I have just visited a hospital research lab that reads assay plates overnight. They need a bench-top multilabel microplate reader with a plate stacker. It must measure fluorescence, time-resolved fluorescence, luminescence and absorbance in every well, run by the lab's computer over USB. We expect to sell 200 a year.

**Plates and runs**
- SBS 96-well plates, 127.76 x 85.48 x 14.35 mm, wells at 9 mm. The body above the flange is up to 124.5 mm long. A filled plate weighs up to 0.12 kg.
- At least 18 plates a run, unattended, from one stack to another. Staff also load single plates by hand.
- A power cut must not drop a stack.
- Stacks are filled at another bench and carried over in one hand: 5 kg at most when full.

**Optics**
- At least four excitation and four emission colours a run, without opening the instrument.
- Staff change filters and mirrors by hand, without tools.
- Focus adjustable over 10 mm of height in the well.
- Luminescence needs a dark chamber. Opening the instrument must cut the power to lamp and detector.

**Place and handling**
- The bench is 900 mm deep, and the mains plug and its cable must not overhang. The free width is 480 mm. A shelf hangs 900 mm above the bench, and the instrument must open under it.
- Two people carry it: 60 kg at most. Its moving parts must be secured for shipping.

**Environment**
- 15 to 35 °C. Surfaces are wiped with 70% ethanol.
- A plate spilled inside, 35 ml, must not reach the drives.
- 230 V mains through an IEC C14 inlet, with metalwork earthed.

The maker is a small instrument workshop. It has no hard moulds or press tools, and its deburring tumbler takes nothing longer than 300 mm.

The designer's answer:

**What a night's run asks**

I design for 20 plates, two more than asked. They stand 20 x 14.35 = 287 mm high and weigh 20 x 0.12 x 9.81 = 24 N. With its magazine, a stack comes to about 35 N. Two of these and 50 N for a leaning hand put 120 N on the stacker's deck. The forces are small, so width, depth and darkness shape the layout.

**Where two stacks fit**

A magazine is 171 mm wide over its hook covers. Beside a 420 mm reader it would make 591 mm, against 480 allowed. Two magazines in line, front to back, would add about 100 mm to a depth of about 850 mm with cable, and overhang the bench. Side by side in front of the reader they take 343 mm, so the stacker goes there.

A gripper working from the top would need vertical travel as long as the stack, 287 mm, and an arm over both magazines. A lift from below needs 57 mm, so each seat gets its own lift.

**Taking one plate from under the others**

Four 6 mm rods rise through the open carrier and take the stack 7 mm above two latches. A solenoid swings the latches clear, the lift drops by a little more than one plate, and the latches fall back under the second plate's flange. Shut, their tips are 125 mm apart: they reach 1.4 mm under each end of the flange and clear the longest body by 0.25 mm when it is centred. On the receiving seat, a rising plate pushes the sloped latches aside. A fork between the rods centres it.

Each lift has a Tr8 x 2 screw on a 0.26 N m motor. At 30% efficiency it can push 2π x 0.26 x 0.3 / 0.002 = 245 N, ten times the stack. The thread holds without power if its friction exceeds 2 / (π x 7) = 0.09, which brass on steel normally does.

For carrying, two sprung hooks hold the stack in the magazine. Each spring gives 15 N at 32 mm, 480 N mm. Half the stack at 13.5 mm needs 160 N mm. On the deck, acetal cones spread the hooks once the latches have the load.

**One stage for reading and stacking**

The plate has to travel to the seats anyway, so it also does the scanning, and the optics stand still. Travel is 174 mm across and 269 mm in depth. A 2 mm lead screw would need 135 turns for the longer axis; a belt on a 20-tooth pulley needs 6.7. The 0.18 N m motor pulls 180 / 6.37 = 28 N at the belt, against 8 N allowed for.

The milled carrier has an SBS nest of 128.4 x 86.2 mm, cut through for rods and fork. A sprung pusher presses the plate into one corner. A pin on the pusher meets the front wall as the carrier runs out, which frees the plate.

**Keeping light out**

The carrier's nose pushes open a bottom-hinged door, and two torsion springs shut it on foam. The slot is 322 x 29 mm. Cable holes have foam glands, and a cast shroud with foam at both ends encloses the mirrors. A switch at the hood's arm interrupts the 24 V from which the controller is to feed lamp and detector.

**Colours that a hand can change**

A filter wheel would be compact, but it would sit on its shaft under the head plate. A straight slide draws out sideways by hand, so each light path has a slide with five 15 mm filters. The emission slide is wider and the excitation slide thicker, so neither enters the other's groove. A rack and pinion moves each slide, and a ball plunger holds it at every filter. I estimate 7.8 N to pull one out.

Four mirror modules sit on a turning disc, held by magnets and lifted out through a hatch. The objective moves 12 mm on its own screw. For absorbance, a lens in the chamber floor gathers the light onto a photodiode below.

**A frame two people can lift**

Three 8 mm plates between 6 mm side walls carry the reader. In 6061 aluminium the plates weigh about 11 kg; in steel they would weigh 31 kg, half the allowance. Serrated washers bite through the anodising and earth the side walls.

The hood hinges at the rear on stainless arms with a gas spring. Opened to 90 degrees it would reach 901 mm, touching the shelf. It stops at 64 degrees, 778 mm above the bench.

**Making 200 a year without hard tools**

- The hood and the stacker front curve both ways, so sheet will not do, and injection moulds are out. They, the side panels, the top cover and the surround are polyurethane, vacuum cast in silicone, with mostly 4 mm walls and, in all but the surround, M4 inserts. Casting shrinkage of 0.3% over the 623 mm between the outermost panel screws is 1.9 mm, so the M4 screws of side panels and surround sit in 7 mm holes under thick washers. The stacker front's screws, 240 mm apart, must get these too, with cap heads in place of the upper ones' countersunk heads: 0.7 mm is more than their 4.5 mm holes take. A silicone mould lasts about 20 casts, so 200 a year take about ten of each.
- Walls, brackets and magazine shells are laser-cut sheet, bent where needed to an inner radius of one thickness.
- Frame plates are routed and tapped in their edges. Carrier, slides, latches and forks are milled; lens cells and barrel are turned.
- The magazine sides are 308 mm long, the deck and the rear panel longer still. None fits the tumbler, so a brush breaks their edges. Walls, frame plates, beam, door and bulkhead, also too long, need the same; the model has their edges sharp.

Motors, rails, belts, lamp, photomultiplier, optics, sensors, 24 V supply and mains inlet are bought.

**Order of assembly**

1. The side walls go on the base, and the complete stage slides in from the back.
2. The bridge, already carrying optics and controller, goes on top.
3. Side panels, front wall, door, bulkhead, surround and hood follow.
4. The stacker is built as a module, docked with two plates and plugged in through its open sides.
5. Its sides, the top cover and the rear panel close the instrument.

**Check against the brief**

- Plates a run: met, 20 against 18. Raised by the lift, their top is at 306 mm in a 308 mm magazine.
- Single plates: met; one lies on the latches between the seat blocks, which leave it 128.4 x 86.0 mm.
- Power cut: to be tested, since it rests on thread friction.
- Full stack under 5 kg: about 3.5 kg by estimate, to be weighed.
- Four kinds of measurement: filters and mirrors for each are fitted; their performance is to be tested. The uncoated glass under the lamp reflects only about 8% of the light towards the well and passes the rest to the reference diode, so signals may be weak: a coated splitter that turns most of it to the well must replace this glass.
- Colours: met, five excitation bands and four emission bands against four of each. Two of the five are chosen for absorbance, but can also excite through the 50/50 mirror. The fifth emission filter is a short-pass for luminescence.
- Tool-free changes: met for mirrors and for whole slides; single filters are cemented in, so they change five at a time. The lab has yet to be asked if that will do; if not, the filters need clips. The rear slide must be drawn clear of the head plate and then lifted.
- Focus: met, 12 mm against 10.
- Darkness and power cut-off on opening: to be tested.
- Width: met, 424 mm over the port cover against 480.
- Depth: met, 738 mm bare, 779 mm over the plug and about 850 mm with the cable's bend, on a bench of 900.
- Height when open: met, 778 mm under a shelf at 900.
- Mass: about 45 kg by estimate, to be weighed.
- Shipping: met for the stage, since an M5 screw through the bridge pins the carrier. Missed for the hood, hatches and latches, which have no lock and need packing. Foam blocks under the hood and in both seats, and a strap round the hood, must go with every instrument.
- Spill: missed. The sump round the floor lens holds 69 ml, but it is only 78 mm from front to back, and the rail for the depth axis runs above it, under one end of the plate. Rails and belts need covers that lead 35 ml into the sump, and the lifts' screws and motors need covers against what leaks past the rods and fork posts when a plate spills on a seat; how these clear the carriages, rods and light path has to be worked out, and may cost height.
- Ethanol: to be tested on the painted covers.
- Temperature: 110 W into the fan's free flow of 64 m³/h warms the air by about 5 K. The real rise at 35 °C is to be tested.
- Mains, earth and USB: the inlet, the earth studs and an opening for the controller's USB socket are there; a run from the lab's computer is still to be tried; the earth bond is to be tested on every instrument, above all at the front wall and the stacker, whose screws have no serrated washers. The front wall's screws must get them too, and the stacker's metal plates an earth lead from the base.

Weak spots, of which I accept only the last:
- The hood swings about 95 mm forward as it opens, so magazines must come off the deck first. One left there could be pushed over the front, so the hood needs a catch that a magazine on either seat keeps locked.
- The latches have only 0.25 mm to the longest plate body, and the seat blocks let a plate shift by 0.32 mm, so the longest plates can rub on a latch. The tips must go back by at least 0.1 mm each.
- The detent and felt forces rest on assumed friction, and must be measured before plunger and felt are settled.
- There is one photomultiplier, and it reads only from above.

Still to do, as the model that follows has none of these changes yet:
1. Work out catch and covers, complete the earthing, make the smaller changes named above, and try them all on a prototype. Release waits for them.
2. Cut the packing and shake a packed instrument before the first delivery.

design.py (build123d, millimetres) builds the pieces and their assembly, and ends with product, the parts list, where each made piece names the folder of its shop programs. Part 1 of 4:

FILE: design.py
"""Multilabel microplate reader with a two-seat plate stacker."""
import re
from functools import cache, partial
from math import acos, atan2, cos, degrees, pi, radians, sin, tan

from build123d import *


UP, DOWN, RIGHT, LEFT, BACK, FRONT = (0, 0, 1), (0, 0, -1), (1, 0, 0), (-1, 0, 0), (0, 1, 0), (0, -1, 0)
SIDES, CUT = (-1, 1), Mode.SUBTRACT
PITCH = {2: 0.4, 3: 0.5, 4: 0.7, 5: 0.8, 8: 1}
CLEAR, TIGHT = {3: 3.4, 4: 4.5, 5: 5.5}, 0.02  # holes for pressed pins and bushes are reamed TIGHT under size
CAST_CLEAR, WASHER_T = 7, 1.6  # M4 screws of cast covers have wide holes and washers, for 0.3% of shrinkage
EDGE_BREAK = 0.3  # on cut edges that a hand meets, where the piece is too long for the tumbler


def grid(x, y, dx, dy):
    """The points dx and dy to each side of (x, y)."""
    return sorted({(x + i * dx, y + j * dy) for i in SIDES for j in SIDES})


# Covers
HALF, DEPTH, SKIRT, SEAM, SKIN, GAP = 210, 530, 12, 289, 4, 1.4
CROWN_AT = (315, 285)  # y, z of the line about which the hood curves
HOOD_ROWS = [(0, 315, 16, 5), (10, 315, 19, 5), (20, 315, 24, 5), (30, 315, 29, 5), (40, 315, 33, 5), (50, 314, 34, 5),
             (60, 310, 31, 4), (70, 302, 24, 3), (80, 294, 16, 2), (90, 291, 12, 2), (100, 294, 12, 2)]  # angle, radius, corner, crown
TOP_REAR, TOP_SKIRT = 569, 550
HOOD_EDGE = [(310, 548), (283, 480), (259, 409), (227, 364), (180, 332), (124, 308), (82, SEAM)]
CHEEK_EDGE = [(82, SEAM), (45, 256), (29, 211), (23, 124), (23, SKIRT)]
DISH_AT, DISH_D, DISH_DEEP = (66, 334), 46, 7
PORT_AT, PORT_D = (300, 250), 60
BADGE = (72, 45, 0.5)
HOOD_BADGE = Pos(0, *CROWN_AT) * Rot(X=80) * Pos(-140, 0, 311.3) * Rot(Y=-1.8)
FRONT_BADGE = Pos(0, -200.5, 159) * Rot(X=92.7)
KEYPAD = Pos(177, *CROWN_AT) * Rot(X=45) * Pos(Z=278) * Rot(Y=25) * Pos(Z=13)  # the top of the key board
KEYS, KEY_D, KEY_TRAVEL, INDICATOR = [(0, 37), (0, 0), (0, -37)], 22, 0.25, (2, -78)
KEY_SCREWS, LED_LEGS = [(0, 18.5), (0, -18.5), (0, -57)], grid(0, 0, 1.27, 0)

# Frame
PLATE, BASE_TOP, FLOOR_TOP, BRIDGE_TOP = 8, 23, 180, 258
WALL_X, WALL_T, FRONT_Y, FRONT_T, REAR_Y, REAR_T, BULKHEAD_Y, SHEET = 194, 6, 46, 4, 527, 1.5, 384, 2
WALL_SCREWS = {BASE_TOP: (80, 290, 490), FLOOR_TOP: (70, 355), BRIDGE_TOP: (80, 290, 490)}
EDGE_SCREWS, SERRATED_T = (-175, 175), 0.5
PANEL_SCREWS, OUTER_SCREW = [(70, 60), (165, 285), (365, 450), (490, 520)], (424, 73)
SURROUND_SCREWS = grid(0, 120, 150, 72)
BULKHEAD_SCREWS, TOP_SCREWS = [(400, 290), (400, 540)], grid(0, 550, 140, 0)
FEET, STACKER_FEET = grid(0, 265, 168, 230), grid(0, -135, 150, 0)
DOCKS, DOCK_HOLES = grid(0, 9, 150, 0), grid(0, 0, 10, 19)
DOCK_SCREWS = sorted(((x + u, y + v) for x, y in DOCKS for u, v in DOCK_HOLES), key=lambda p: -p[1])
SERVICE_HATCH, SUMP = (-176, -86, 110, 280), [(155, 115, 8), (155, 193, 8)]
BRIDGE_GLANDS, BULKHEAD_GLANDS, FRONT_GLAND = grid(0, 480, 160, 0), [(-30, 335), (50, 335), (130, 335)], (0, 42)
GLAND, WIDE_GLAND = (5, 34, 6), (9, 34, 6)

# Hood hinge
PIVOT, HOOD_OPEN, ARM_X, ARM_T = (342, 559), 64, 193, 6
ARM_SCREWS, STRUT_EYE, STRUT_FOOT, HEEL = [(-62, -14), (-106, -20)], (-13, -40), (-8, -147), (36, -4)  # from the pivot
HOOD_STOP = tuple(Vector(PIVOT) + Vector(HEEL).rotate(Axis.Z, -HOOD_OPEN))[:2]
SWITCH_PRESSED, SWITCH_SPARE = 2.7, 1.8  # travel of the plunger under the shut hood, and what is left; it trips at 1
SWITCH_AT = (PIVOT[0] + 15.3 + SWITCH_SPARE, PIVOT[1] - 49)

# Stacker
STACKER_X, DECK_X, DECK_FRONT, DECK_BOW, SIDE_FRONT, SIDE_T, RECESS_Y = 179, 175, -172, 7, -152, 3, 7
FRONT_ROWS = [(SKIRT, -186, 16), (114, -199, 22), (216, -204, 23)]  # height, nose, bow
TABLE_TOP, DECK_Z, DECK_T = 216, 249, 5
SEAT_X, SEAT_Y, BLOCK_AT, BLOCK_D, BLOCK_H = 86, -80, (70, 48.8), 30, 38
SEATS, BLOCK_SCREW, BLOCK_PEG, BLOCK_FIT = grid(0, SEAT_Y, SEAT_X, 0), (1, 1), (7, 7), 4.1  # close holes locate blocks and cradles
BLOCK_HOLES = [(BLOCK_AT[0] + x, BLOCK_AT[1] + y) for x, y in (BLOCK_SCREW, BLOCK_PEG)]
DECK_SCREWS = [(-156, -153), (0, -150), (156, -153), (-164, -11), (0, -11), (164, -11)]
SIDE_SCREWS = {TABLE_TOP: (-54, -142), BASE_TOP: (-28, -144)}
FRONT_SCREWS = grid(0, -155, 120, 0)
SHELF_Z, SHELF_T, LIFT_Z, LIFT_T, LIFT, GUIDE_Y = 63, 6, 78, 10, 57, 58
RODS = grid(0, 0, 30, 41.5)  # under the long sides of the SBS plate's skirt
FORK_Y, FORK_W, FORK_T, FORK_Z, FORK_POSTS = 46, 8, 4, 211, [(0, -36), (0, -22)]
LATCH_AT, LATCH_W, LATCH_PRONG, LATCH_PIN, LATCH_TOP, LATCH_OPEN, CRADLE_Z = (80, 239), 48, 8, 55, 266, 13.7, 230
LATCH_TIP = 62.5  # shut, the tips clear the longest SBS body, 124.5, and reach 1.4 under the flange
CRADLE = [(65.5, -55, 2), (85, -55, 2), (85, 55, 2), (65.5, 55, 2)]
YOKE_Y, YOKE_Z, PRONG_X, RELEASE, SOLENOID_Z, CAM_X, SEAT_KEY = 12, 147.5, 74, 2.5, 180, 70.5, (41, 48)
BRACKET_Y, BRACKET_T, BRACKET_SCREWS = YOKE_Y + 7.9, 1.5, grid(0, 33, 10, 0)
LIFT_SENSORS, PLATE_SENSORS, DOCK_PLUG = grid(0, -106, 54, 0), grid(0, -108, 40, 0), (0, -4, 36)

# Stage and door
READ_Y, SCAN_Y, BEAM_TOP, CARRIER_Z = 150, 38, 204, 220
OVERRUN, TAKE_UP, JAW_Y = 1, 1.5, 6.8  # travel beyond a seat; shift of a motor that tightens its belt; face of the jaw that squeezes it
X_END, Y_END = SEAT_X + OVERRUN, SEAT_Y - READ_Y - OVERRUN
SBS, NEST, LEDGE, NEST_LEAD = (127.76, 85.48, 14.35), (128.4, 86.2), 3, 1.5  # SBS plate and SBS nest
RAIL_X, RAIL_H, CARRIAGE_L, CARRIAGE_Y = 63, 16, 58.8, 166
X_RAILS, X_RAIL_L, Y_RAIL_AT, Y_RAIL_L = (95, 330), 240, 220, 330
X_RAIL_HOLES = [(RAIL_X + 40 * k - 100, y) for y in X_RAILS for k in range(6)]
Y_RAIL_HOLES = [(RAIL_X, Y_RAIL_AT + 40 * k - 140) for k in range(8)]
BUMPER = (4, 7, 10)
STOP_REACH = (CARRIAGE_L + BUMPER[1]) / 2
X_STOPS = grid(RAIL_X, X_RAILS[0] + 12, X_END + STOP_REACH, 0)
Y_STOPS = [(RAIL_X + 12, READ_Y + y + CARRIAGE_Y + s * STOP_REACH) for s, y in zip(SIDES, (Y_END, SCAN_Y))]
X_MOTOR, X_SPAN, X_CLAMP, Y_MOTOR, Y_SPAN = (-100, 250), 240, 20, (87.5, 408), 350
PUSHER_X, PUSHER_PIN, PUSHER_END, PUSHER_SEAT, PUSHER_OPEN = -61, 124.5, 132, 146, 5
PUSHER_SCREWS = [(-49, 95), (-49, 150)]
DOOR_AT, DOOR_X, DOOR_H, DOOR_T, DOOR_SILL, DOOR_PEG = (37.5, 211), 166, 40, 5, 208.5, 20
DOOR_SLOT, HINGE_X, HINGE_SCREWS = (322, 29, 233), 190, (-12, -22)  # the slot passes plates 24 high
SEAL_W, SEAL_T, SEAL_GAP = 3, 3, 2  # soft open-cell foam, squeezed by a third but drawn at its free thickness
DOOR_SPRING = {"wire": 0.9, "radius": 3.2, "pitch": 1, "turns": 16, "legs": (20, 24), "preload": 110}
LEG_LEANS = (2.5, 14.9)  # of the leg on the front wall and the leg on the door's peg
PUSHER_SPRING = {"wire": 0.5, "outer": 4.6, "active_coils": 12, "free_length": 18, "fitted_length": PUSHER_SEAT - PUSHER_END}
X_SENSOR, Y_SENSOR, HEIGHT_SENSOR, DOOR_SENSOR = (-45, 205), (38, 384), (90, 72), (-175, DOOR_AT[1] + DOOR_PEG)
LOCK_AT, LOCK_TRAVEL = (88, 342), 27

# Optical head
LAMP_Y, BED_Z, BED_T, LID_T, CELL_H, CELL_HOLES = 246, 340, 18, 6, 22, 20.5
LID_TOP, PORTS = BED_Z + BED_T + LID_T, [(0, READ_Y), (0, LAMP_Y)]
SLIDE_END, SLIDE, FILTER_PITCH, PINION_AT, TEETH = 88, 40.5, 20, (44, 26), 20
SLIDES = EMISSION, EXCITATION = (17, 6), (15, 7)  # front edge and thickness: neither enters the other's groove
FILTERS, SLIDE_LEAD = [(k * FILTER_PITCH, 0) for k in range(-2, 3)], 0.6
SLIDE_TOP, PORT_SEAL, PORT_SEAT = BED_Z + BED_T - 0.2, (16, 24, 2), 1.5  # the felt is squeezed by 0.3 but drawn at its free thickness
PINIONS = [(PINION_AT[0], y + PINION_AT[1]) for _, y in PORTS]
RACK_GAPS, BACKLASH, PINION_T = [(PINION_AT[0] + k * pi, PINION_AT[1] - TEETH / 2) for k in range(-15, 15)], 0.08, 5.5
SLIDE_STOPS = [(SLIDE_END + SLIDE + 2, y) for _, y in PORTS]
DETENT_AT, DETENT_Z, DETENT, BALL_R, BALL_STROKE = (30, -11), BED_Z + BED_T + 0.1, (4, 9), 1.25, 0.8  # ball plunger M4 x 9; its nose stays inside the head plate
DIMPLES, DIMPLE_R, DIMPLE_SLOPE = [(DETENT_AT[0] + x, DETENT_AT[1]) for x, _ in FILTERS], 1, 30  # one for each filter; none rests under the felt
DIMPLE_DEEP = DIMPLE_R * tan(radians(DIMPLE_SLOPE))
BALL_Z = SLIDE_TOP - DIMPLE_DEEP + BALL_R / cos(radians(DIMPLE_SLOPE))
BALL_PRESSED = BALL_Z - BALL_R + BALL_STROKE - DETENT_Z  # seated in a dimple, the ball is still pushed in so far
DETENT_SEAT, BALL_SEAT = 7.5, 1.07  # the spring's ends, above the nose and above the ball's centre
DETENT_SPRING = {"wire": 0.35, "outer": 2, "active_coils": 8, "free_length": 6.55, "fitted_length": DETENT_Z + DETENT_SEAT - BALL_Z - BALL_SEAT}
PILLARS, SPIGOT, LID_SCREWS = [(-26, 224), (-26, 277), (100, 127), (100, 277)], 8, [(-26, 127), (125, 205)]
CHANGER_R, DISC_Z, MODULE, MODULE_Z, GEARED_L = 45, 299, (30, 34, 33), 304, 72
MODULE_KEY, MODULE_MAGNET, MAGNET, POCKET_LEAD, APERTURE = (0, 12), (-11, 2), (5, 2), 1.5, (1.5, 18, 0.5)
STATIONS = [Rot(Z=a) * Pos(Y=CHANGER_R) for a in range(0, 360, 90)]
CHANGER, FOCUS, FOCUS_GUIDE = (0, READ_Y - CHANGER_R), (-18, 196), (-49, 172)
FOCUS_Z, FOCUS_T, FOCUS_RANGE, BARREL_Z = 281, 6, [-1, 11], 243  # the focus runs from a well's bottom to its rim
INDEX_R, FLAG_Z, FOCUS_SENSOR, SLIDE_SENSORS = 27, 326, (16, 213), [(124, y) for _, y in PORTS]
CHANGER_SENSOR, INDEX_PIN = (-INDEX_R, CHANGER[1]), (INDEX_R * cos(pi / 4), INDEX_R * sin(pi / 4))
SHROUD_X, SHROUD_REAR, SHROUD_FRONTS, CHIN_Z = 76, 294, (48, 29), 276  # its front below and above the chin
HATCH, SHROUD_GLAND_AT, SHROUD_GLAND = (-36, 36, 39, 81), (0, 278), (2.5, 24, 5)

# Electronics bay
BOARD_AT, BOARD, BOARD_T, STANDOFF = (0, 468), (250, 112), 1.6, 15
KEY_BOARD, KEY_BOARD_AT = (22, 130), (0, -19)
BOARD_HOLES, SMA_AT = grid(0, 0, 119, 50) + grid(0, 0, 0, 50), (-48, 46)
DIODE_BOARD, DIODE_HOLES, RING_T = (40, 36), grid(0, 0, 15, 0), 0.8
DIODE_DROP = 50  # the absorbance diode stands where its lens images the well
SUPPLY_AT, FAN_AT, INLET_AT, EARTHS, BOND_AT, USB_X = (10, 470), (110, 470), (-160, 434), [(-145, 500), (-170, 500)], (465, 425), 20
ROCKER_AT, ROCKER_TILT, ROCKER_WELL, POLES = (0, 14, 2), 9, 10.2, grid(0, 0, 0, 3.8)  # the inlet's switch
STEM_END, STEM_SEAT, PLUNGER_R, PLUNGER_L = -9, 1, 1.3, 6  # a stem of the rocker holds each pole's spring and plunger
BLADE_DROP, BLADE_TILT, BLADE_T, BLADE_HOLLOW, BLADE_TIP = 12, 10, 0.5, 2.95, (9, 4)
PLUNGER_TOP = PLUNGER_L - PLUNGER_R - (BLADE_DROP * cos(radians(BLADE_TILT)) - BLADE_T - PLUNGER_R) / cos(radians(ROCKER_TILT + BLADE_TILT))
ROCKER_SPRING = {"wire": 0.3, "outer": 2.4, "active_coils": 8, "free_length": 9, "fitted_length": STEM_SEAT - PLUNGER_TOP}


def coils(*motors):
    return {m: [f"{m.upper()}_{end}" for end in ("A1", "A2", "B1", "B2")] for m in motors}


def sensors(*names):
    return {n: ["AUX_24V", "GND", n.upper()] for n in names}


# The controller's sockets: place on the board, and the nets of each unit in the order of the pins
SOCKETS = {"J1": ((-95, -44, 0), {"supply": ["VIN", "GND"]}),
           "J2": ((95, 42, 0), {"fan": ["AUX_24V", "GND"]}),
           "J3": ((42, -44, 0), {**coils("focus", "changer", "slide1", "slide2"), "lamp": ["LAMP_24V", "GND", "FLASH"]}),
           "J4": ((-30, -44, 0), {"pmt": ["PMT_5V", "GND", "GAIN"], "reference": ["+3V3A>+3V3", "GND", "REF>OUT"], **sensors("height")}),
           "J5": ((98, -44, 0), {"keys": ["+3V3", "GND", "KEY1", "KEY2", "KEY3", "READY"], "interlock": ["AUX_24V", "HOOD_24V"]}),
           "J6": ((-114, -12, 90), {**coils("x", "y"), **sensors("x_home", "y_home", "door")}),
           "J7": ((114, -4, 90), {**coils("lift1", "lift2"), **sensors("home1", "home2", "plate1", "plate2"), "release1": ["AUX_24V", "COIL1"], "release2": ["AUX_24V", "COIL2"]}),
           "J8": ((74, -44, 0), sensors("slide1_home", "slide2_home", "changer_home", "focus_home")),
           "J9": ((-100, 40, 0), {"absorbance": ["+3V3A>+3V3", "GND", "ABS>OUT"]})}

# Magazines
MAGAZINES = [(330, 330), (330, 460)]
SHAFT, SHAFT_T, MAGAZINE_H, FLANGE_X = (67.7, 46.5), 3, 308, 46
FOOT_X, FOOT_H, MOUTH_H, MOUTH_ANGLE = 55, 22, 2.6, 60
STRAP_SCREWS, BACK_SCREWS = [(50, 21), (56, 55)], [(54, 90), (54, 240)]
HOOK_AT, HOOK_W, HOOK_FORK, HOOK_TOE, HOOK_OPEN, HOOK_SPRING_Z, KNOB_Z = (75, 140), 30, 12, 61.5, 2.15, 172, 188
TOE_Z, TOE_SEAT = (6, 20), SHAFT[0] - SHAFT_T  # the step in which the lowest plate lies
BAIL_Z, BAIL_R, BAIL_T, BAIL_REST, BAIL_SWING = 292, 64, 3, -121.2, 245.4
HOOK_SPRING = {"wire": 0.8, "outer": 7, "active_coils": 4.5, "free_length": 12.8, "fitted_length": HOOK_AT[0] + 1 - SHAFT[0]}
COVER_SCREWS, COVER_T, COVER_SEAT, CHEEK_SCREW = [(0, 50), (0, 112)], 17.8, 9, (50, 8.5)


def spots(points, level, way=UP):
    """Places on a face that looks along way, from their two other coordinates."""
    k = [abs(v) for v in way].index(1)
    return [Plane((*p[:k], level, *p[k:]), x_dir=BACK if k == 0 else RIGHT, z_dir=way).location for p in points]


def shifted(points, by):
    return [(x + by[0], y + by[1]) for x, y in points]


def outline(points):
    """A face through corners (x, y) or (x, y, radius)."""
    with BuildSketch(mode=Mode.PRIVATE) as sketch:
        turn = sum(a[0] * b[1] - a[1] * b[0] for a, b in zip(points, points[1:] + points[:1]))
        Polygon(*[p[:2] for p in (points if turn > 0 else points[::-1])], align=None)
        for x, y, radius in (p for p in points if len(p) == 3):
            fillet(sketch.vertices().sort_by_distance((x, y, 0))[0], radius)
    return sketch.face()


def mirrored(points):
    """The right half of an outline, followed by the left."""
    return points + [(-p[0], *p[1:]) for p in points[::-1]]


def prism(face, low, high, axis="Z", mode=Mode.ADD):
    """Extrudes a face or a list of corners between two levels of an axis."""
    face = outline(face) if isinstance(face, list) else face
    plane, way = {"X": (Plane.YZ.offset(low), RIGHT), "Y": (Plane.XZ.offset(-low), BACK), "Z": (Plane.XY.offset(low), UP)}[axis]
    extrude(plane * face, high - low, dir=way, mode=mode)


def block(x0, x1, y0, y1, z0, z1, mode=Mode.ADD, r=0):
    prism([(x, y, r)[:3 if r else 2] for x, y in ((x0, y0), (x1, y0), (x1, y1), (x0, y1))], z0, z1, mode=mode)


def rounds(places, d, depth, mode=Mode.ADD):
    """Cylinders that reach from each place into its face."""
    with Locations(*places):
        Cylinder(d / 2, depth, align=(Align.CENTER, Align.CENTER, Align.MAX), mode=mode)


def holes(places, d, depth):
    rounds(places, d, depth, CUT)


def taps(places, size, depth):
    """Blind threads, drilled three pitches deeper."""
    holes(places, size, depth)
    holes(places, size - PITCH[size], depth + 3 * PITCH[size])


def sinks(places, size, depth, below=0):
    with Locations(*places):
        CounterSinkHole(CLEAR[size] / 2, 1.12 * size + below, depth, 90)


def pockets(places):
    """Room for M4 inserts and the tips of their screws."""
    holes(places, 5, 6)
    holes(places, 4.2, 7.5)


def slots(places, play, angle, depth, wide=CLEAR[3]):
    """Slots in which screws or pegs have play to each side."""
    with BuildSketch(mode=Mode.PRIVATE) as slot:
        SlotCenterToCenter(2 * play, wide, rotation=angle)
    extrude([place * slot.face() for place in places], -depth, mode=CUT)


def turned(points, mode=Mode.ADD):
    revolve(Plane.XZ * outline(points), Axis.Z, mode=mode)


def bowed(half, rear, nose, bow, corner=0):
    """A face with straight sides whose front is an arc through y = nose."""
    y = nose + (bow if nose < rear else -bow)
    with BuildSketch(mode=Mode.PRIVATE) as sketch:
        with BuildLine():
            Polyline((-half, y), (-half, rear), (half, rear), (half, y))
            ThreePointArc((half, y), (0, nose), (-half, y))
        make_face()
        if corner:
            fillet([v for v in sketch.vertices() if abs(v.Y - y) < 0.01], corner)
    return sketch.face()


# Covers

@cache
def hood_body(inset):
    return Solid.make_loft([Pos(0, *CROWN_AT) * Rot(X=-angle) * bowed(HALF - inset, -60, inset - radius, crown, corner - inset).outer_wire()
                            for angle, radius, corner, crown in HOOD_ROWS])


def badge_recess(place):
    extrude(place * outline(mirrored([(BADGE[0] / 2 + 0.5, s * (BADGE[1] / 2 + 0.5), 2.5) for s in SIDES])), 4, mode=CUT)


def hood_inserts():
    return [p for s in SIDES for p in spots(shifted(ARM_SCREWS, PIVOT), s * ARM_X, (-s, 0, 0))]


def make_hood():
    keys = [KEYPAD * p for p in spots(KEYS, 0, DOWN)]
    with BuildSketch() as side:  # the seam runs round the pivot, so that the hood clears the top cover
        with BuildLine():
            Spline(*HOOD_EDGE)
            Polyline(HOOD_EDGE[-1], (-20, SEAM), (-20, 600), (PIVOT[0] - 18, 600), (PIVOT[0] - 18, PIVOT[1] + 24))
            RadiusArc((PIVOT[0] - 30, PIVOT[1]), (PIVOT[0] - 18, PIVOT[1] + 24), 30)
            Line((PIVOT[0] - 30, PIVOT[1]), HOOD_EDGE[0])
        make_face()
    with BuildPart() as pads:  # hinge lugs, the backs of the dishes and the key frame
        for s in SIDES:
            block(s * ARM_X, s * HALF, 226, 290, 530, 580)
            rounds(spots([DISH_AT], s * HALF, (s, 0, 0)), DISH_D + 2, DISH_DEEP + SKIN)
        with Locations(KEYPAD * Pos(0, -5, 15)):
            Box(32, 116, 20)
        rounds([KEYPAD * p for p in spots(KEY_SCREWS, 0, DOWN)], 8, 6)
    with BuildPart() as hood:
        add(hood_body(0))
        add(hood_body(SKIN) - pads.part, mode=CUT)
        prism(side.face(), -HALF - 5, HALF + 5, "X", Mode.INTERSECT)
        with Locations(*[p for s in SIDES for p in spots([DISH_AT], s * (HALF + 1), (s, 0, 0))]):
            Cone(DISH_D / 2 - DISH_DEEP, DISH_D / 2 + 1, DISH_DEEP + 1, align=(Align.CENTER, Align.CENTER, Align.MAX), mode=CUT)
        fillet([e for e in hood.edges().filter_by(GeomType.CIRCLE) if abs(abs(e.center().X) - HALF + DISH_DEEP) < 0.01], 14)
        holes(keys, KEY_D + 0.8, 25)
        holes(keys, KEY_D + 3.8, 7.2)
        holes([KEYPAD * p for p in spots([INDICATOR], 0, DOWN)], 6.2, 25)
        holes([KEYPAD * p for p in spots(KEY_SCREWS, 0, DOWN)], 2.3, 10)
        badge_recess(HOOD_BADGE)
        pockets(hood_inserts())
    return hood.part


def top_inserts():
    return spots(TOP_SCREWS, REAR_Y, BACK)


def make_top_cover():
    _, radius, corner, crown = HOOD_ROWS[-2]
    ends = ((300, CROWN_AT[1] + radius), (DEPTH + 3, TOP_REAR))
    with BuildPart() as cover:
        for inset, mode in ((0, Mode.ADD), (SKIN, CUT)):
            loft([Plane.XZ.offset(-y) * bowed(HALF - inset, TOP_SKIRT - inset, z - inset, crown, corner - inset) for y, z in ends], mode=mode)
        prism([(290, 540), (309.5, 540), (313.5, PIVOT[1]), (314.5, 566), (317.5, 573), (323, 581), (290, 581)], -HALF - 5, HALF + 5, "X", CUT)
        for x, z in TOP_SCREWS:  # lugs, of which the front ones peg into the bulkhead
            block(x - 7, x + 7, BULKHEAD_Y + SHEET, BULKHEAD_Y + 10, z - 7, 571)
            block(x - 7, x + 7, REAR_Y - 11, REAR_Y, z - 7, 566.5)
        rounds(spots(TOP_SCREWS, BULKHEAD_Y - 3, FRONT), 7.8, 6)
        pockets(top_inserts())
    return cover.part


def panel_inserts(side):
    return spots(PANEL_SCREWS, side * (WALL_X + WALL_T), (-side, 0, 0))


def make_side_panel(side):
    out = (side, 0, 0)
    with BuildSketch() as shape:
        with BuildLine():
            upper = Spline(*shifted(HOOD_EDGE, (GAP, -GAP)))
            lower = Spline(*shifted(CHEEK_EDGE[:-1], (GAP, -GAP)), (CHEEK_EDGE[-1][0] + GAP, SKIRT))
            Polyline(lower @ 1, (DEPTH, SKIRT), (DEPTH, (upper @ 0).Y), upper @ 0)
        make_face()
    with BuildPart() as panel:
        prism(shape.face(), *sorted((side * HALF, side * (HALF - SKIN))), "X")
        chamfer(panel.faces().sort_by(Axis((0, 0, 0), out))[-1].edges(), 1)
        rounds(spots(PANEL_SCREWS + [OUTER_SCREW], side * (WALL_X + WALL_T), (-side, 0, 0)), 22, 7)
        pockets(panel_inserts(side))
        holes(spots([OUTER_SCREW], side * HALF, out), 16, SKIN + WASHER_T)
        holes(spots([OUTER_SCREW], side * HALF, out), CAST_CLEAR, 10)
        if side > 0:
            holes(spots([PORT_AT], HALF, out), PORT_D - 10, SKIN)
    return panel.part


def make_port_cover():
    with BuildPart() as cover:
        turned([(0, -SKIN), (PORT_D / 2 - 5.1, -SKIN), (PORT_D / 2 - 5.1, 0), (PORT_D / 2, 0), (PORT_D / 2, 4, 3), (0, 4)])
    return cover.part


def make_surround():
    _, _, corner, crown = HOOD_ROWS[0]
    with BuildSketch() as behind:
        with BuildLine():
            Spline(*CHEEK_EDGE)
            Polyline(CHEEK_EDGE[-1], (120, 0), (120, SEAM), CHEEK_EDGE[0])
        make_face()
    with BuildPart() as surround:
        prism(bowed(HALF, 100, 0, crown, corner), SKIRT, SEAM - GAP)
        prism(bowed(HALF - SKIN, 101, SKIN, crown, corner - SKIN), SKIRT, SEAM, mode=CUT)
        prism(behind.face(), -HALF - 5, HALF + 5, "X", CUT)
        block(-STACKER_X - SKIN, STACKER_X + SKIN, SKIN, RECESS_Y + SKIN, SKIRT, SEAM - GAP)
        for s in SIDES:  # pads on which the hood rests
            block(s * (HALF - 8), s * (HALF - 1), 30, 42, SEAM - 8, SEAM)
        block(-STACKER_X, STACKER_X, -1, RECESS_Y, 0, SEAM - 8, CUT)
        block(-DOOR_X - 4, DOOR_X + 4, 0, 20, DOOR_SILL, 262, CUT)
        for x, high in [(x, 36) for x, _ in DOCKS] + [(FRONT_GLAND[0], 56)]:  # ways for the dock plates and the stacker's plug
            block(x - 23, x + 23, 0, 20, 0, high, CUT)
        bosses = spots(SURROUND_SCREWS, RECESS_Y, FRONT)
        rounds(bosses, 22, FRONT_Y - FRONT_T - RECESS_Y)
        holes(bosses, 15, FRONT_Y - FRONT_T - RECESS_Y - SKIN)
        holes(bosses, CAST_CLEAR, 40)
    return surround.part


def front_inserts():
    return spots(FRONT_SCREWS, BASE_TOP, DOWN) + spots(FRONT_SCREWS, TABLE_TOP - PLATE)


def front_body(inset):
    """The bowed front; its top slopes away from the trim."""
    with BuildPart() as body:
        loft([Pos(Z=z) * bowed(STACKER_X - inset * 0.9, -100, nose + inset, bow, 10 - inset) for z, nose, bow in FRONT_ROWS])
        loft([Pos(Z=z - inset) * bowed(200, -90, DECK_FRONT - DECK_BOW - out + inset / 2, 9) for z, out in ((0, 270), (TABLE_TOP, 0))], mode=Mode.INTERSECT)
    return body.part


def make_stacker_front():
    with BuildPart() as lugs:
        for x, y in FRONT_SCREWS:
            for z in (BASE_TOP, TABLE_TOP - PLATE - 11):
                block(x - 7, x + 7, -210, y + 7, z, z + 11)
    with BuildPart() as front:
        add(front_body(0))
        add(front_body(SKIN) - lugs.part, mode=CUT)
        for s in SIDES:
            block(s * 170, s * 190, SIDE_FRONT - 0.6, 0, 0, 220, CUT)
        prism(bowed(DECK_X + 0.4, 0, DECK_FRONT - DECK_BOW + 2.5, DECK_BOW, 4), TABLE_TOP - PLATE, 220, mode=CUT)
        badge_recess(FRONT_BADGE)
        pockets(front_inserts())
    return front.part


def make_stacker_side():
    with BuildPart() as side:
        block(SIDE_FRONT, RECESS_Y - 4, SKIRT, TABLE_TOP + 0.5, 0, SIDE_T, r=1)
        through([(y, z - PLATE / 2) for z, row in SIDE_SCREWS.items() for y in row], CLEAR[4], SIDE_T)
    return side.part


def make_trim():
    high = DECK_Z - TABLE_TOP
    with BuildPart() as trim:
        prism(bowed(DECK_X - 1, RECESS_Y - 2, DECK_FRONT - DECK_BOW + 1, DECK_BOW, 2), 0, high)
        prism(bowed(DECK_X - 3.5, RECESS_Y, DECK_FRONT - DECK_BOW + 4, DECK_BOW, 2), 0, high, mode=CUT)
        for x, y in (p for p in DECK_SCREWS if p[0]):  # eyes round the deck spacers
            s = x / abs(x)
            block(x - s * 9, s * (DECK_X - 2), y - 9, y + 9, high - 6, high, r=2)
            holes(spots([(x, y)], high), 10.4, high)
    return trim.part


def make_seat_block():
    with BuildPart() as seat:
        turned([(0, 0), (BLOCK_D / 2, 0), (BLOCK_D / 2 - 0.4, 23, 1.5), (0, 23)])
        prism([(-12, -12), (7, -12, 1), (7, 7, 3), (-12, 7, 1)], 20, BLOCK_H)
        block(-20, -2, -20, -2, 0, BLOCK_H, CUT)  # takes a corner of the magazine
        chamfer(seat.faces().sort_by(Axis.Z)[-1].edges(), 0.9)
        for size, centre, axis in zip(NEST, BLOCK_AT, "YX"):  # corner of an SBS nest, which centres a plate from above and below
            wall = size / 2 - centre
            prism([(-1, 0), (wall + 1.8, 0), (wall, 4), (wall, 14), (-2, FOOT_H - 1), (-1, FOOT_H - 1)], -14, -1, axis)
        rounds(spots([BLOCK_PEG], 0), 4, 4)  # peg against turning
        pockets(spots([BLOCK_SCREW], 0, DOWN))
    return seat.part


def make_badge():
    with BuildPart() as badge:
        block(-BADGE[0] / 2, BADGE[0] / 2, -BADGE[1] / 2, BADGE[1] / 2, 0, BADGE[2], r=2)
    return badge.part


def make_key():
    r = KEY_D / 2
    with BuildPart() as key:
        turned([(0, 0), (r + 1.4, 0), (r + 1.4, 1.5), (r, 1.5), (r, 12), (r - 0.8, 12.8), (0, 12.8)])
        holes(spots([(0, 0)], 0, DOWN), 3.4, 2)  # tight on the switch's 3.5 button
    return key.part


# Frame

def edge_taps(top, front=False, rear=False):
    """Threads in the edges of a frame plate, for the walls."""
    for s in SIDES:
        taps(spots([(y, PLATE / 2) for y in WALL_SCREWS[top]], s * WALL_X, (s, 0, 0)), 4, 12)
    for y, way in [(FRONT_Y, FRONT)] * front + [(REAR_Y, BACK)] * rear:
        taps(spots([(x, PLATE / 2) for x in EDGE_SCREWS], y, way), 4, 12)


def through(points, d, thickness=PLATE):
    holes(spots(points, thickness), d, thickness)


def belt_motor_seat(at, angle):
    """A NEMA 14 face that slides along the belt."""
    through([at], 22.2 + 2 * TAKE_UP)
    slots(spots(grid(*at, 13, 13), PLATE), TAKE_UP, angle, PLATE)


def make_base():
    with BuildPart() as base:
        block(-WALL_X, WALL_X, 14, REAR_Y, 0, PLATE)
        through(FEET + [p for p in DOCK_SCREWS if p[1] > 0], 5)
        edge_taps(BASE_TOP, rear=True)
    return base.part


def make_chamber_floor():
    with BuildPart() as floor:
        block(-WALL_X, WALL_X, FRONT_Y, 375, 0, PLATE, r=2)
        through(X_RAIL_HOLES + shifted(DIODE_HOLES, PORTS[0]), 3)
        through(X_STOPS, 4 - TIGHT)
        through(shifted([X_MOTOR], (X_SPAN, 0)), 4)
        through([X_SENSOR], 8)
        through(PORTS[:1], 18)
        holes(spots(PORTS[:1], PLATE), 20.1, 3)  # seat of the absorbance lens
        with BuildSketch(Plane.XY.offset(PLATE)):
            add(outline(mirrored(SUMP)))
            with Locations(PORTS[0]):
                SlotOverall(44, 30, mode=CUT)
        extrude(amount=-3, mode=CUT)
        belt_motor_seat(X_MOTOR, 0)
        edge_taps(FLOOR_TOP, front=True)
    return floor.part


def make_bridge():
    with BuildPart() as bridge:
        block(-WALL_X, WALL_X, FRONT_Y, REAR_Y, 0, PLATE)
        block(*SERVICE_HATCH, 0, PLATE, CUT, r=6)
        through(PORTS[:1], 32.1)  # the objective's bush is bonded in
        through(BRIDGE_GLANDS, 20)
        through([LOCK_AT], 5)
        through([HEIGHT_SENSOR], 8)
        through(shifted(BOARD_HOLES, BOARD_AT) + shifted(DIODE_HOLES, PORTS[1]), 3)
        through(PILLARS, SPIGOT + TIGHT)
        edge_taps(BRIDGE_TOP, front=True, rear=True)
    return bridge.part


def make_side_wall():
    low = BASE_TOP - PLATE
    with BuildPart() as wall:
        prism([(FRONT_Y, low - 2), (REAR_Y, low - 2), (REAR_Y, 558, 3), (326, 567, 6), (322, 480, 40), (280, 385, 60), (225, 332, 60), (95, 272, 20), (FRONT_Y, 272, 3)], 0, WALL_T)
        through([(y, z - PLATE / 2) for z, row in WALL_SCREWS.items() for y in row], CLEAR[4], WALL_T)
        through(PANEL_SCREWS, CAST_CLEAR, WALL_T)
        through(BULKHEAD_SCREWS + [OUTER_SCREW, BOND_AT], 4, WALL_T)
        through([HOOD_STOP], 6 - TIGHT, WALL_T)
        through(shifted([(0, 0), STRUT_FOOT], PIVOT), 5, WALL_T)
        through(grid(*SWITCH_AT, 0, 4.75), 2, WALL_T)
    return wall.part


def door_slot(more=0):
    wide, high, z = DOOR_SLOT
    return mirrored([(wide / 2 + more, z + s * (high / 2 + more), 1) for s in SIDES])


def make_front_wall():
    with BuildPart() as wall:
        block(-WALL_X - WALL_T, WALL_X + WALL_T, BASE_TOP, 272, 0, FRONT_T, r=2)
        prism(door_slot(), 0, FRONT_T, mode=CUT)
        through([FRONT_GLAND], 20, FRONT_T)
        through([DOOR_SENSOR], 8, FRONT_T)
        through([(x, z - PLATE / 2) for x in EDGE_SCREWS for z in (FLOOR_TOP, BRIDGE_TOP)], CLEAR[4], FRONT_T)
        through(SURROUND_SCREWS, 4, FRONT_T)
        through([(s * HINGE_X, DOOR_AT[1] + z) for s in SIDES for z in HINGE_SCREWS], 3, FRONT_T)
    return wall.part


def channel(half, back, tip, t):
    """The section of a U bent from sheet, with an inner radius of one thickness."""
    inner = back + (t if tip > back else -t)
    return [(half, tip), (half, back, 2 * t), (-half, back, 2 * t), (-half, tip), (t - half, tip), (t - half, inner, t), (half - t, inner, t), (half - t, tip)]


def make_bulkhead():
    with BuildPart() as bulkhead:
        prism(channel(WALL_X, 0, 25, SHEET), BRIDGE_TOP + 0.3, 565)
        holes(spots(grid(*SUPPLY_AT, 75, 25), 0, FRONT), CLEAR[4], SHEET)
        slots(spots(TOP_SCREWS, 0, FRONT), 1, 0, SHEET, 8)
        holes(spots(BULKHEAD_GLANDS, 0, FRONT), 20, SHEET)
        for s in SIDES:
            holes(spots(shifted(BULKHEAD_SCREWS, (-BULKHEAD_Y, 0)), s * WALL_X, (s, 0, 0)), 5, SHEET)
    return bulkhead.part


def make_rear_panel(deburred=True):
    with BuildPart() as panel:
        with BuildSketch():
            add(outline(mirrored([(HALF - SKIN - 0.5, SKIRT, 2), (HALF - SKIN - 0.5, 562, 9)])))
            with Locations(INLET_AT):  # IEC 60320 C14 inlet
                Rectangle(27.5, 47.5, mode=CUT)
            with Locations((USB_X, BRIDGE_TOP + STANDOFF + 7)):  # USB-B
                RectangleRounded(16, 15, 1, mode=CUT)
            with Locations((-60, 340)), GridLocations(9, 0, 22, 1):
                SlotOverall(60, 4, rotation=90, mode=CUT)
            for x in range(-32, 33, 8):
                with Locations((FAN_AT[0] + x, FAN_AT[1])):
                    SlotOverall(2 * round((38 ** 2 - x ** 2) ** 0.5), 5, rotation=90, mode=CUT)
        extrude(amount=REAR_T)
        if deburred:
            chamfer(panel.faces().filter_by(Plane.XY).edges(), EDGE_BREAK)
        through([(x, z - PLATE / 2) for x in EDGE_SCREWS for z in (BASE_TOP, BRIDGE_TOP)], CLEAR[4], REAR_T)
        slots(spots(TOP_SCREWS, REAR_T), 1, 0, REAR_T, CLEAR[4])
        through(grid(*FAN_AT, 35.75, 35.75), 5.8, REAR_T)
        through(EARTHS, 4, REAR_T)
    return panel.part


def make_dock_plate():
    with BuildPart() as dock:
        block(-20, 20, -29, 29, 0, WALL_T, r=4)
        through(DOCK_HOLES, CLEAR[5], WALL_T)
    return dock.part


def make_hood_arm():
    with BuildPart() as arm:  # a goose neck round the edge of the top cover, with a heel for the stop
        prism([(-8, 8, 7), (40, 6, 2), (40, HEEL[1] + 3, 1), (30, HEEL[1] + 3, 4), (8, -12, 4), (8, -54, 2), (-40, -54, 15), (-115, -29, 5), (-115, -12, 5),
               (-35, -5, 3), (-27, -26, 8), (-8, -32, 4)], 0, ARM_T)
        through([(0, 0)], 6.03, ARM_T)
        through([STRUT_EYE], 5, ARM_T)
        through(ARM_SCREWS, CLEAR[4], ARM_T)
    return arm.part


def make_ring(bore, outside, length):
    with BuildPart() as ring:
        turned([(bore / 2, 0), (outside / 2, 0), (outside / 2, length), (bore / 2, length)])
    return ring.part


def make_gland():
    return make_ring(*GLAND)  # a foam washer that keeps light out of a cable hole


def make_spring(coil):
    return make_ring(coil["outer"] - 2 * coil["wire"], coil["outer"], coil["fitted_length"])


# Plate door

def make_door():
    with BuildPart() as door:
        block(-DOOR_X, DOOR_X, -3, DOOR_H, -DOOR_T / 2, DOOR_T / 2)
        for s in SIDES:
            holes(spots([(0, 0), (DOOR_PEG, 0)], s * DOOR_X, (s, 0, 0)), 3 - TIGHT, 10)
    return door.part


def make_door_hinge():
    with BuildPart() as hinge:
        block(-6, 6, -28, 5, -4.5, 7.5, r=1)
        holes(spots([(0, y) for y in HINGE_SCREWS], 7.5), CLEAR[3], 12)
        holes(spots([(0, 0)], 6, RIGHT), 3.1, 12)
    return hinge.part


def make_door_seal():
    with BuildPart() as seal:
        prism(door_slot(SEAL_W), 0, SEAL_T)
        prism(door_slot(), 0, SEAL_T, mode=CUT)
    return seal.part


def make_spring_arbor():
    return make_ring(3.1, 5, 17.5)


def make_door_spring():
    wire, radius, pitch, turns, legs, _ = DOOR_SPRING.values()
    with BuildPart() as spring:
        with Locations((0, 0, -wire / 2)):
            add(make_ring(2 * radius - wire, 2 * radius + wire, pitch * turns + wire))
        rounds(spots([(radius, 0.02)], 0, BACK), wire - 0.02, legs[0])
        with Locations(Rot(Z=LEG_LEANS[1] - LEG_LEANS[0])):
            rounds(spots([(radius, pitch * turns - 0.02)], 0, FRONT), wire - 0.02, legs[1])
    return spring.part


# Stage

def sunk_screws(points):
    through(points, CLEAR[3])
    holes(spots(points, PLATE), 6.5, 3.5)


def make_beam():
    with BuildPart() as beam:  # notched where the light passes to the absorbance diode
        prism([(35, 48, 2), (105, 48, 2), (105, 428, 2), (28, 428, 2), (28, 260, 6), (4, 260, 2), (4, 242, 2), (35, 242, 6),
               (35, READ_Y + 16, 2), (56, READ_Y + 16, 6), (56, READ_Y - 16, 6), (35, READ_Y - 16, 2)], 0, PLATE)
        through(Y_RAIL_HOLES, 3)
        through(Y_STOPS, 4 - TIGHT)
        through([Y_SENSOR], 8)
        through(shifted([Y_MOTOR], (0, -Y_SPAN)), 4)
        sunk_screws([p for y in X_RAILS for p in grid(RAIL_X, y, 12.5, 12.5)] + grid(X_CLAMP, X_MOTOR[1] + 2.5, 10, 0))
        belt_motor_seat(Y_MOTOR, 90)
    return beam.part


def make_belt_block():
    with BuildPart() as clamp:
        prism([(-2, 1.5), (5.7, 1.5), (5.7, 9), (JAW_Y, 9), (JAW_Y, RAIL_H), (-2, RAIL_H)], -14, 14, "X")
        taps(spots(grid(0, 2.5, 10, 0), RAIL_H), 3, 7)
        holes(spots(grid(0, 12.5, 4, 0), JAW_Y, BACK), 3, 9)
    return clamp.part


def make_belt_jaw():
    with BuildPart() as jaw:
        block(-14, 14, 1.5, 15.8, 0, SHEET, r=1)
        through(grid(0, 12.5, 4, 0), CLEAR[3], SHEET)
    return jaw.part


def nest_outline():
    """The SBS nest; its front right corner is the reference."""
    x, y = SBS[0] / 2, -SBS[1] / 2
    return [(x - NEST[0], y), (x, y), (x, y + NEST[1]), (x - NEST[0], y + NEST[1])]


def make_carrier():
    with BuildPart() as carrier:
        prism([(-70, -56, 4), (70, -56, 4), (70, 140, 8), (99, 140, 4), (99, 200, 4), (20, 200, 10), (-10, 164, 10), (-70, 164, 4)], 0, PLATE)
        prism(nest_outline(), LEDGE, PLATE, mode=CUT)
        extrude(Pos(Z=PLATE - NEST_LEAD) * outline(nest_outline()), NEST_LEAD, taper=-45, mode=CUT)  # lead-in
        holes(spots(nest_outline(), PLATE), 7, PLATE - LEDGE)
        block(-20, 20, -60, 70, LEDGE, PLATE, CUT)  # the long sides are open to a gripper
        block(-59, 59, -38, 38, 0, PLATE, CUT, r=6)
        for x in (RODS[0][0], 0, RODS[-1][0]):  # ways for the lift's rods and fork
            block(x - 5.5, x + 5.5, -FORK_Y - 2, FORK_Y + 2, 0, PLATE, CUT, r=3.2)
        block(-38, 42, 62, 140, 0, PLATE, CUT, r=10)
        block(PUSHER_X - 6.1, PUSHER_X + 6.1, 30, PUSHER_SEAT, LEDGE, PLATE, CUT, r=3)
        block(PUSHER_X - 1.7, PUSHER_X + 1.7, PUSHER_PIN - 3.5, PUSHER_PIN + PUSHER_OPEN + 1.5, 0, PLATE, CUT, r=1.6)
        sunk_screws(grid(RAIL_X, CARRIAGE_Y, 12.5, 12.5) + grid(Y_MOTOR[0] + 2.5, CARRIAGE_Y, 0, 10))
        through(PUSHER_SCREWS, 3)
        through(shifted([LOCK_AT], (0, -READ_Y)), CLEAR[5])
        through([(-47, 51)], 2.5)  # marks well A1
    return carrier.part


def make_pusher():
    corner = SBS[1] / 2 + SBS[0] / 2 + PUSHER_X - 3.18 * (2 - 2 ** 0.5)  # the slope touches the plate's round corner
    with BuildPart() as pusher:
        prism([(-6, corner - 5), (-5, corner - 5), (6, corner + 6), (6, PUSHER_END), (-6, PUSHER_END)], 0, 4.8)
        through([(0, PUSHER_PIN)], 3 - TIGHT, 4.8)
    return pusher.part


def make_pusher_cover():
    with BuildPart() as cover:
        block(-70, -43, 85, 160, 0, 1, r=2)
        through(PUSHER_SCREWS, CLEAR[3], 1)
    return cover.part


# Optical head

def shroud_outline(front, inset=0):
    x, rear, slant = SHROUD_X - inset, SHROUD_REAR - inset, 0.4 * inset
    return [(x, rear, 8 - inset), (inset - 44, rear, 8 - inset), (inset - 44, 222 - slant, 10 + inset), (-x, 190 - slant, 20 - inset),
            (-x, front + inset, 40 - inset), (x, front + inset, 40 - inset)]


def make_shroud():
    with BuildPart() as shroud:  # keeps room light from the mirrors, between bridge and slide bed
        for inset, mode in ((0, Mode.ADD), (SKIN, CUT)):
            for front, low in zip(SHROUD_FRONTS, (BRIDGE_TOP + SEAL_GAP, CHIN_Z + inset)):
                prism(shroud_outline(front, inset), low, BED_Z - SEAL_GAP, mode=mode)
        holes(spots([SHROUD_GLAND_AT], SHROUD_REAR, BACK), 12, SKIN)
    return shroud.part


def make_shroud_seal(front):
    with BuildPart() as seal:
        prism(shroud_outline(front), 0, SEAL_T)
        prism(shroud_outline(front, SKIN), 0, SEAL_T, mode=CUT)
    return seal.part


def make_hatch(opening=HATCH, deep=BED_T):
    left, right, front, rear = opening
    x, y = (left + right) / 2, (front + rear) / 2
    with BuildPart() as hatch:  # a plug whose flange and skirt trap light
        block(left - 4, right + 4, front - 4, rear + 4, 0, SKIN, r=10)
        block(left + 0.4, right - 0.4, front + 0.4, rear - 0.4, -deep, 0, r=5.6)
        block(left + 5, right - 5, front + 5, rear - 5, -deep, 0, CUT, r=2)
        block(x - 20, x + 20, y - 3, y + 3, 0, 18, r=2.5)
    return hatch.part


def make_service_hatch():
    return make_hatch(SERVICE_HATCH, PLATE)  # over the chamber: lens, sump, X belt and a dropped plate are reached here


def make_slide_bed():
    with BuildPart() as bed:  # it is also the roof of the shroud
        prism(shroud_outline(SHROUD_FRONTS[1])[1:] + [(SHROUD_X, 120, 6), (138, 120, 4), (138, SHROUD_REAR, 4)], 0, BED_T)
        for (_, y), (front, thick) in zip(PORTS, SLIDES):
            block(-80, 140, y - front - 0.1, y + 17.2, SLIDE_TOP - thick - BED_Z, BED_T, CUT)
        block(*HATCH, 0, BED_T, CUT, r=6)
        through(PORTS, 14, BED_T)
        through([FOCUS, CHANGER], 25, BED_T)
        holes(spots(PINIONS, BED_T), 25, BED_T - 1.5)  # blind, so that no light gets from the grooves into the shroud
        through([CHANGER_SENSOR, FOCUS_SENSOR], 8.5, BED_T)
        through([FOCUS_GUIDE], CLEAR[4], BED_T)
        through(PILLARS, SPIGOT + TIGHT, BED_T)
        through(LID_SCREWS, 4, BED_T)
        through(SLIDE_STOPS, 4 - TIGHT, BED_T)
        splitter = grid(0, LAMP_Y - 11, 10.5, 0)
        through(splitter, CLEAR[3], BED_T)
        holes(spots(splitter, BED_T), 6.5, BED_T - 6)
    return bed.part

def make_head_plate():
    with BuildPart() as lid:
        prism([(-40, 86, 4), (30, 86, 4), (45, 120, 8), (138, 120, 4), (138, SHROUD_REAR, 4), (-40, SHROUD_REAR, 4)], 0, LID_T)
        through(PORTS, PORT_SEAL[0], LID_T)
        holes(spots(PORTS, 0, DOWN), PORT_SEAL[1] + 0.2, PORT_SEAT)
        through(SLIDE_SENSORS + [CHANGER_SENSOR, FOCUS_SENSOR], 8, LID_T)
        through([p for port in PORTS for p in grid(*port, CELL_HOLES, 0)], 3, LID_T)
        through(shifted(PORTS, DETENT_AT), DETENT[0], LID_T)
        through(PILLARS, SPIGOT + TIGHT, LID_T)
        through(LID_SCREWS, CLEAR[4], LID_T)
        for at, pitch in [(FOCUS, 31)] + [(p, 26) for p in PINIONS + [CHANGER]]:  # NEMA 17 and NEMA 14 faces
            through([at], 22.2, LID_T)
            sinks(spots(grid(*at, pitch / 2, pitch / 2), 0, DOWN), 3, LID_T, below=0.3)
    return lid.part


def make_port_seal():
    return make_ring(*PORT_SEAL)  # wipes the slide round the filter, and presses it on the groove's floor


def slide_blank(front, thick):
    with BuildPart() as slide:
        block(-62, SLIDE_END, -front, 17, 0, thick)
        chamfer(slide.faces().sort_by(Axis.Z)[-1].edges(), SLIDE_LEAD)
        through(FILTERS, 13, thick)
        holes(spots(FILTERS, thick), 15.1, 4.5)
        through(grid(-55, 0, 0, 7), 6.5, thick)  # finger grip
    return slide.part


def make_filter_slide(front, thick):
    wide = [(pi / 2 + BACKLASH) / 2 + h * tan(radians(20)) for h in (-1.25, 1)]
    with BuildPart() as slide:
        add(slide_blank(front, thick))
        with BuildSketch():  # rack, module 1
            with Locations(*RACK_GAPS):
                Polygon((-wide[0], -1.25), (wide[0], -1.25), (wide[1], 1), (-wide[1], 1), align=None)
        extrude(amount=thick, mode=CUT)
        with Locations(*spots(DIMPLES, thick, DOWN)):
            Cone(DIMPLE_R, 0, DIMPLE_DEEP, align=(Align.CENTER, Align.CENTER, Align.MIN), mode=CUT)
        prism([(SLIDE_END, thick), (SLIDE_END, thick - SLIDE_LEAD), (SLIDE_END - SLIDE_LEAD / tan(radians(DIMPLE_SLOPE)), thick)], -front, 17, "Y", CUT)  # ramp for the detent's ball
    return slide.part


def make_pinion():
    pitch_r, base_r = TEETH / 2, TEETH / 2 * cos(radians(20))
    involute = lambda r: tan(acos(base_r / r)) - acos(base_r / r)
    half = lambda r: (pi / 2 - BACKLASH) / TEETH + involute(pitch_r) - involute(max(r, base_r))
    flank = [(r * cos(half(r)), r * sin(half(r))) for r in (pitch_r - 1.5, base_r, pitch_r, pitch_r + 1)]
    other = [(x, -y) for x, y in flank]
    with BuildSketch() as tooth:
        with BuildLine():
            Polyline(flank[1], flank[0], other[0], other[1])
            ThreePointArc(*flank[1:])
            ThreePointArc(*other[1:])
            Line(flank[3], other[3])
        make_face()
    with BuildPart() as pinion:
        with BuildSketch():
            Circle(pitch_r - 1.25)
            with PolarLocations(0, TEETH):
                add(tooth.sketch)
        extrude(amount=PINION_T)
        rounds(spots([(0, 0)], 13), 14, 8)
        through([(0, 0)], 5.03, 13)
        holes(spots([(0, 9.5)], 7, BACK), 3, 7)
    return pinion.part


def make_lens_cell():
    with BuildPart() as cell:
        turned([(10.05, 0), (23.5, 0), (24, 0.5), (24, CELL_H - 0.5), (23.5, CELL_H), (9, CELL_H), (9, 7), (10.05, 7)])
        through(grid(0, 0, CELL_HOLES, 0), CLEAR[3], CELL_H)
    return cell.part


def make_mirror_block():
    x, y, high = MODULE[0] / 2, MODULE[1] / 2, MODULE[2]
    with BuildPart() as module:
        prism([(-y, 0), (y, 0), (y, high), (15, high), (-y, 1)], -x, x, "X")
        holes(spots([(0, 0)], 0, DOWN), 14, high)
        holes(spots([(0, 18)], y, BACK), 13, 2 * y)
        taps(spots(grid(0, 11, 10.5, 0), 0, DOWN), 3, 7)
        holes(spots([MODULE_KEY], 0, DOWN), 6.5, 7)  # turned round, it stands on the changer's key pin
        holes(spots([MODULE_MAGNET], 0, DOWN), MAGNET[0] + 0.1, MAGNET[1] + 0.05)
    return module.part


def make_aperture():
    return make_ring(*APERTURE)  # narrows the absorbance beam to a pencil that the diode catches whole


def at_station(station, points):
    return [tuple((station * Pos(p)).position)[:2] for p in points]


def pocket_outline(station, inset=0):
    return at_station(station, mirrored([(MODULE[0] / 2 + 0.05 - inset, s * (MODULE[1] / 2 + 0.05 - inset)) for s in SIDES]))


def make_changer_disc():
    floor = MODULE_Z - DISC_Z
    with BuildPart() as disc:
        rounds(spots([(0, 0)], PLATE), 140, PLATE)
        for station in STATIONS:
            prism(pocket_outline(station), floor, PLATE, mode=CUT)
            extrude(Pos(Z=PLATE - POCKET_LEAD) * outline(pocket_outline(station)), POCKET_LEAD, taper=-45, mode=CUT)  # lead-in
            holes(spots(pocket_outline(station, 1), PLATE), 7, PLATE - floor)
            through(at_station(station, [(0, 0)]), 14)
            through(at_station(station, [MODULE_KEY]), 3 - TIGHT)
            holes(spots(at_station(station, [MODULE_MAGNET]), floor), MAGNET[0] + 0.1, MAGNET[1] + 0.05)
        through(grid(0, 0, 7, 0), CLEAR[3])
        through([(0, 0)], SPIGOT + TIGHT)
        through([INDEX_PIN], 6 - TIGHT)
    return disc.part


def make_spindle():
    high, r = LID_TOP - LID_T - 2 - DISC_Z - PLATE, (SPIGOT - TIGHT) / 2
    with BuildPart() as spindle:  # a screw along its axis draws it against the shoulder of the gearbox's shaft
        turned([(0, -4), (r - 0.3, -4), (r, -3.7), (r, 0), (10.5, 0), (10.5, high - 0.5), (10, high), (0, high)])
        holes(spots([(0, 0)], high), 8.03, 15)
        holes(spots([(0, 0)], high), 7.7, 18)
        holes(spots([(0, 0)], high), CLEAR[4], high + 4)
        holes(spots([(0, high - 8)], 10.5, BACK), 3, 10.5)
        taps(spots(grid(0, 0, 7, 0), 0, DOWN), 3, 9)
    return spindle.part


def make_focus_arm():
    nut, guide, flag = shifted([FOCUS, FOCUS_GUIDE, FOCUS_SENSOR], (0, -READ_Y))
    with BuildPart() as arm:
        prism([(18, -18, 12), (24, 72, 7), (-32, 60, 10), (-62, 23, 8), (-16, -18, 12)], 0, FOCUS_T)
        through([(0, 0)], 24, FOCUS_T)
        through([nut], 10.5, FOCUS_T)
        through(grid(*nut, 8, 0), CLEAR[3], FOCUS_T)
        through([guide], 8.2, FOCUS_T)
        through([flag], 6 - TIGHT, FOCUS_T)
    return arm.part


def make_focus_guide():
    stop = FOCUS_Z + FOCUS_T + FOCUS_RANGE[1] - BED_Z
    with BuildPart() as guide:  # hangs from the slide bed; its shoulder ends the focus's stroke
        turned([(0, stop - 22), (3, stop - 22), (4, stop - 20), (4, stop), (6, stop), (6, -0.5), (5.5, 0), (0, 0)])
        taps(spots([(0, 0)], 0), 4, 9)
    return guide.part


def make_barrel():
    shoulder = FOCUS_Z - BARREL_Z
    top = shoulder + FOCUS_T
    with BuildPart() as barrel:  # a lens lies on each side of the rib
        turned([(10.05, 0), (12, 0), (12.48, 0.5), (12.48, shoulder), (12.02, shoulder), (12.02, top - 0.5), (11.7, top),
                (10.05, top), (10.05, 7), (9, 7), (9, 2.5), (10.05, 2.5)])
    return barrel.part


def make_head_pillar():
    high, top, r = BED_Z - BRIDGE_TOP, LID_TOP - BRIDGE_TOP - 1, (SPIGOT - TIGHT) / 2
    with BuildPart() as pillar:  # its spigots hold bridge, slide bed and head plate in line
        turned([(0, -7), (r - 0.4, -7), (r, -6), (r, 0), (6.5, 0), (7, 0.5), (7, high - 0.5), (6.5, high), (r, high), (r, top - 1), (r - 0.4, top), (0, top)])
        taps(spots([(0, 0)], top) + spots([(0, 0)], -7, DOWN), 4, 12)
    return pillar.part
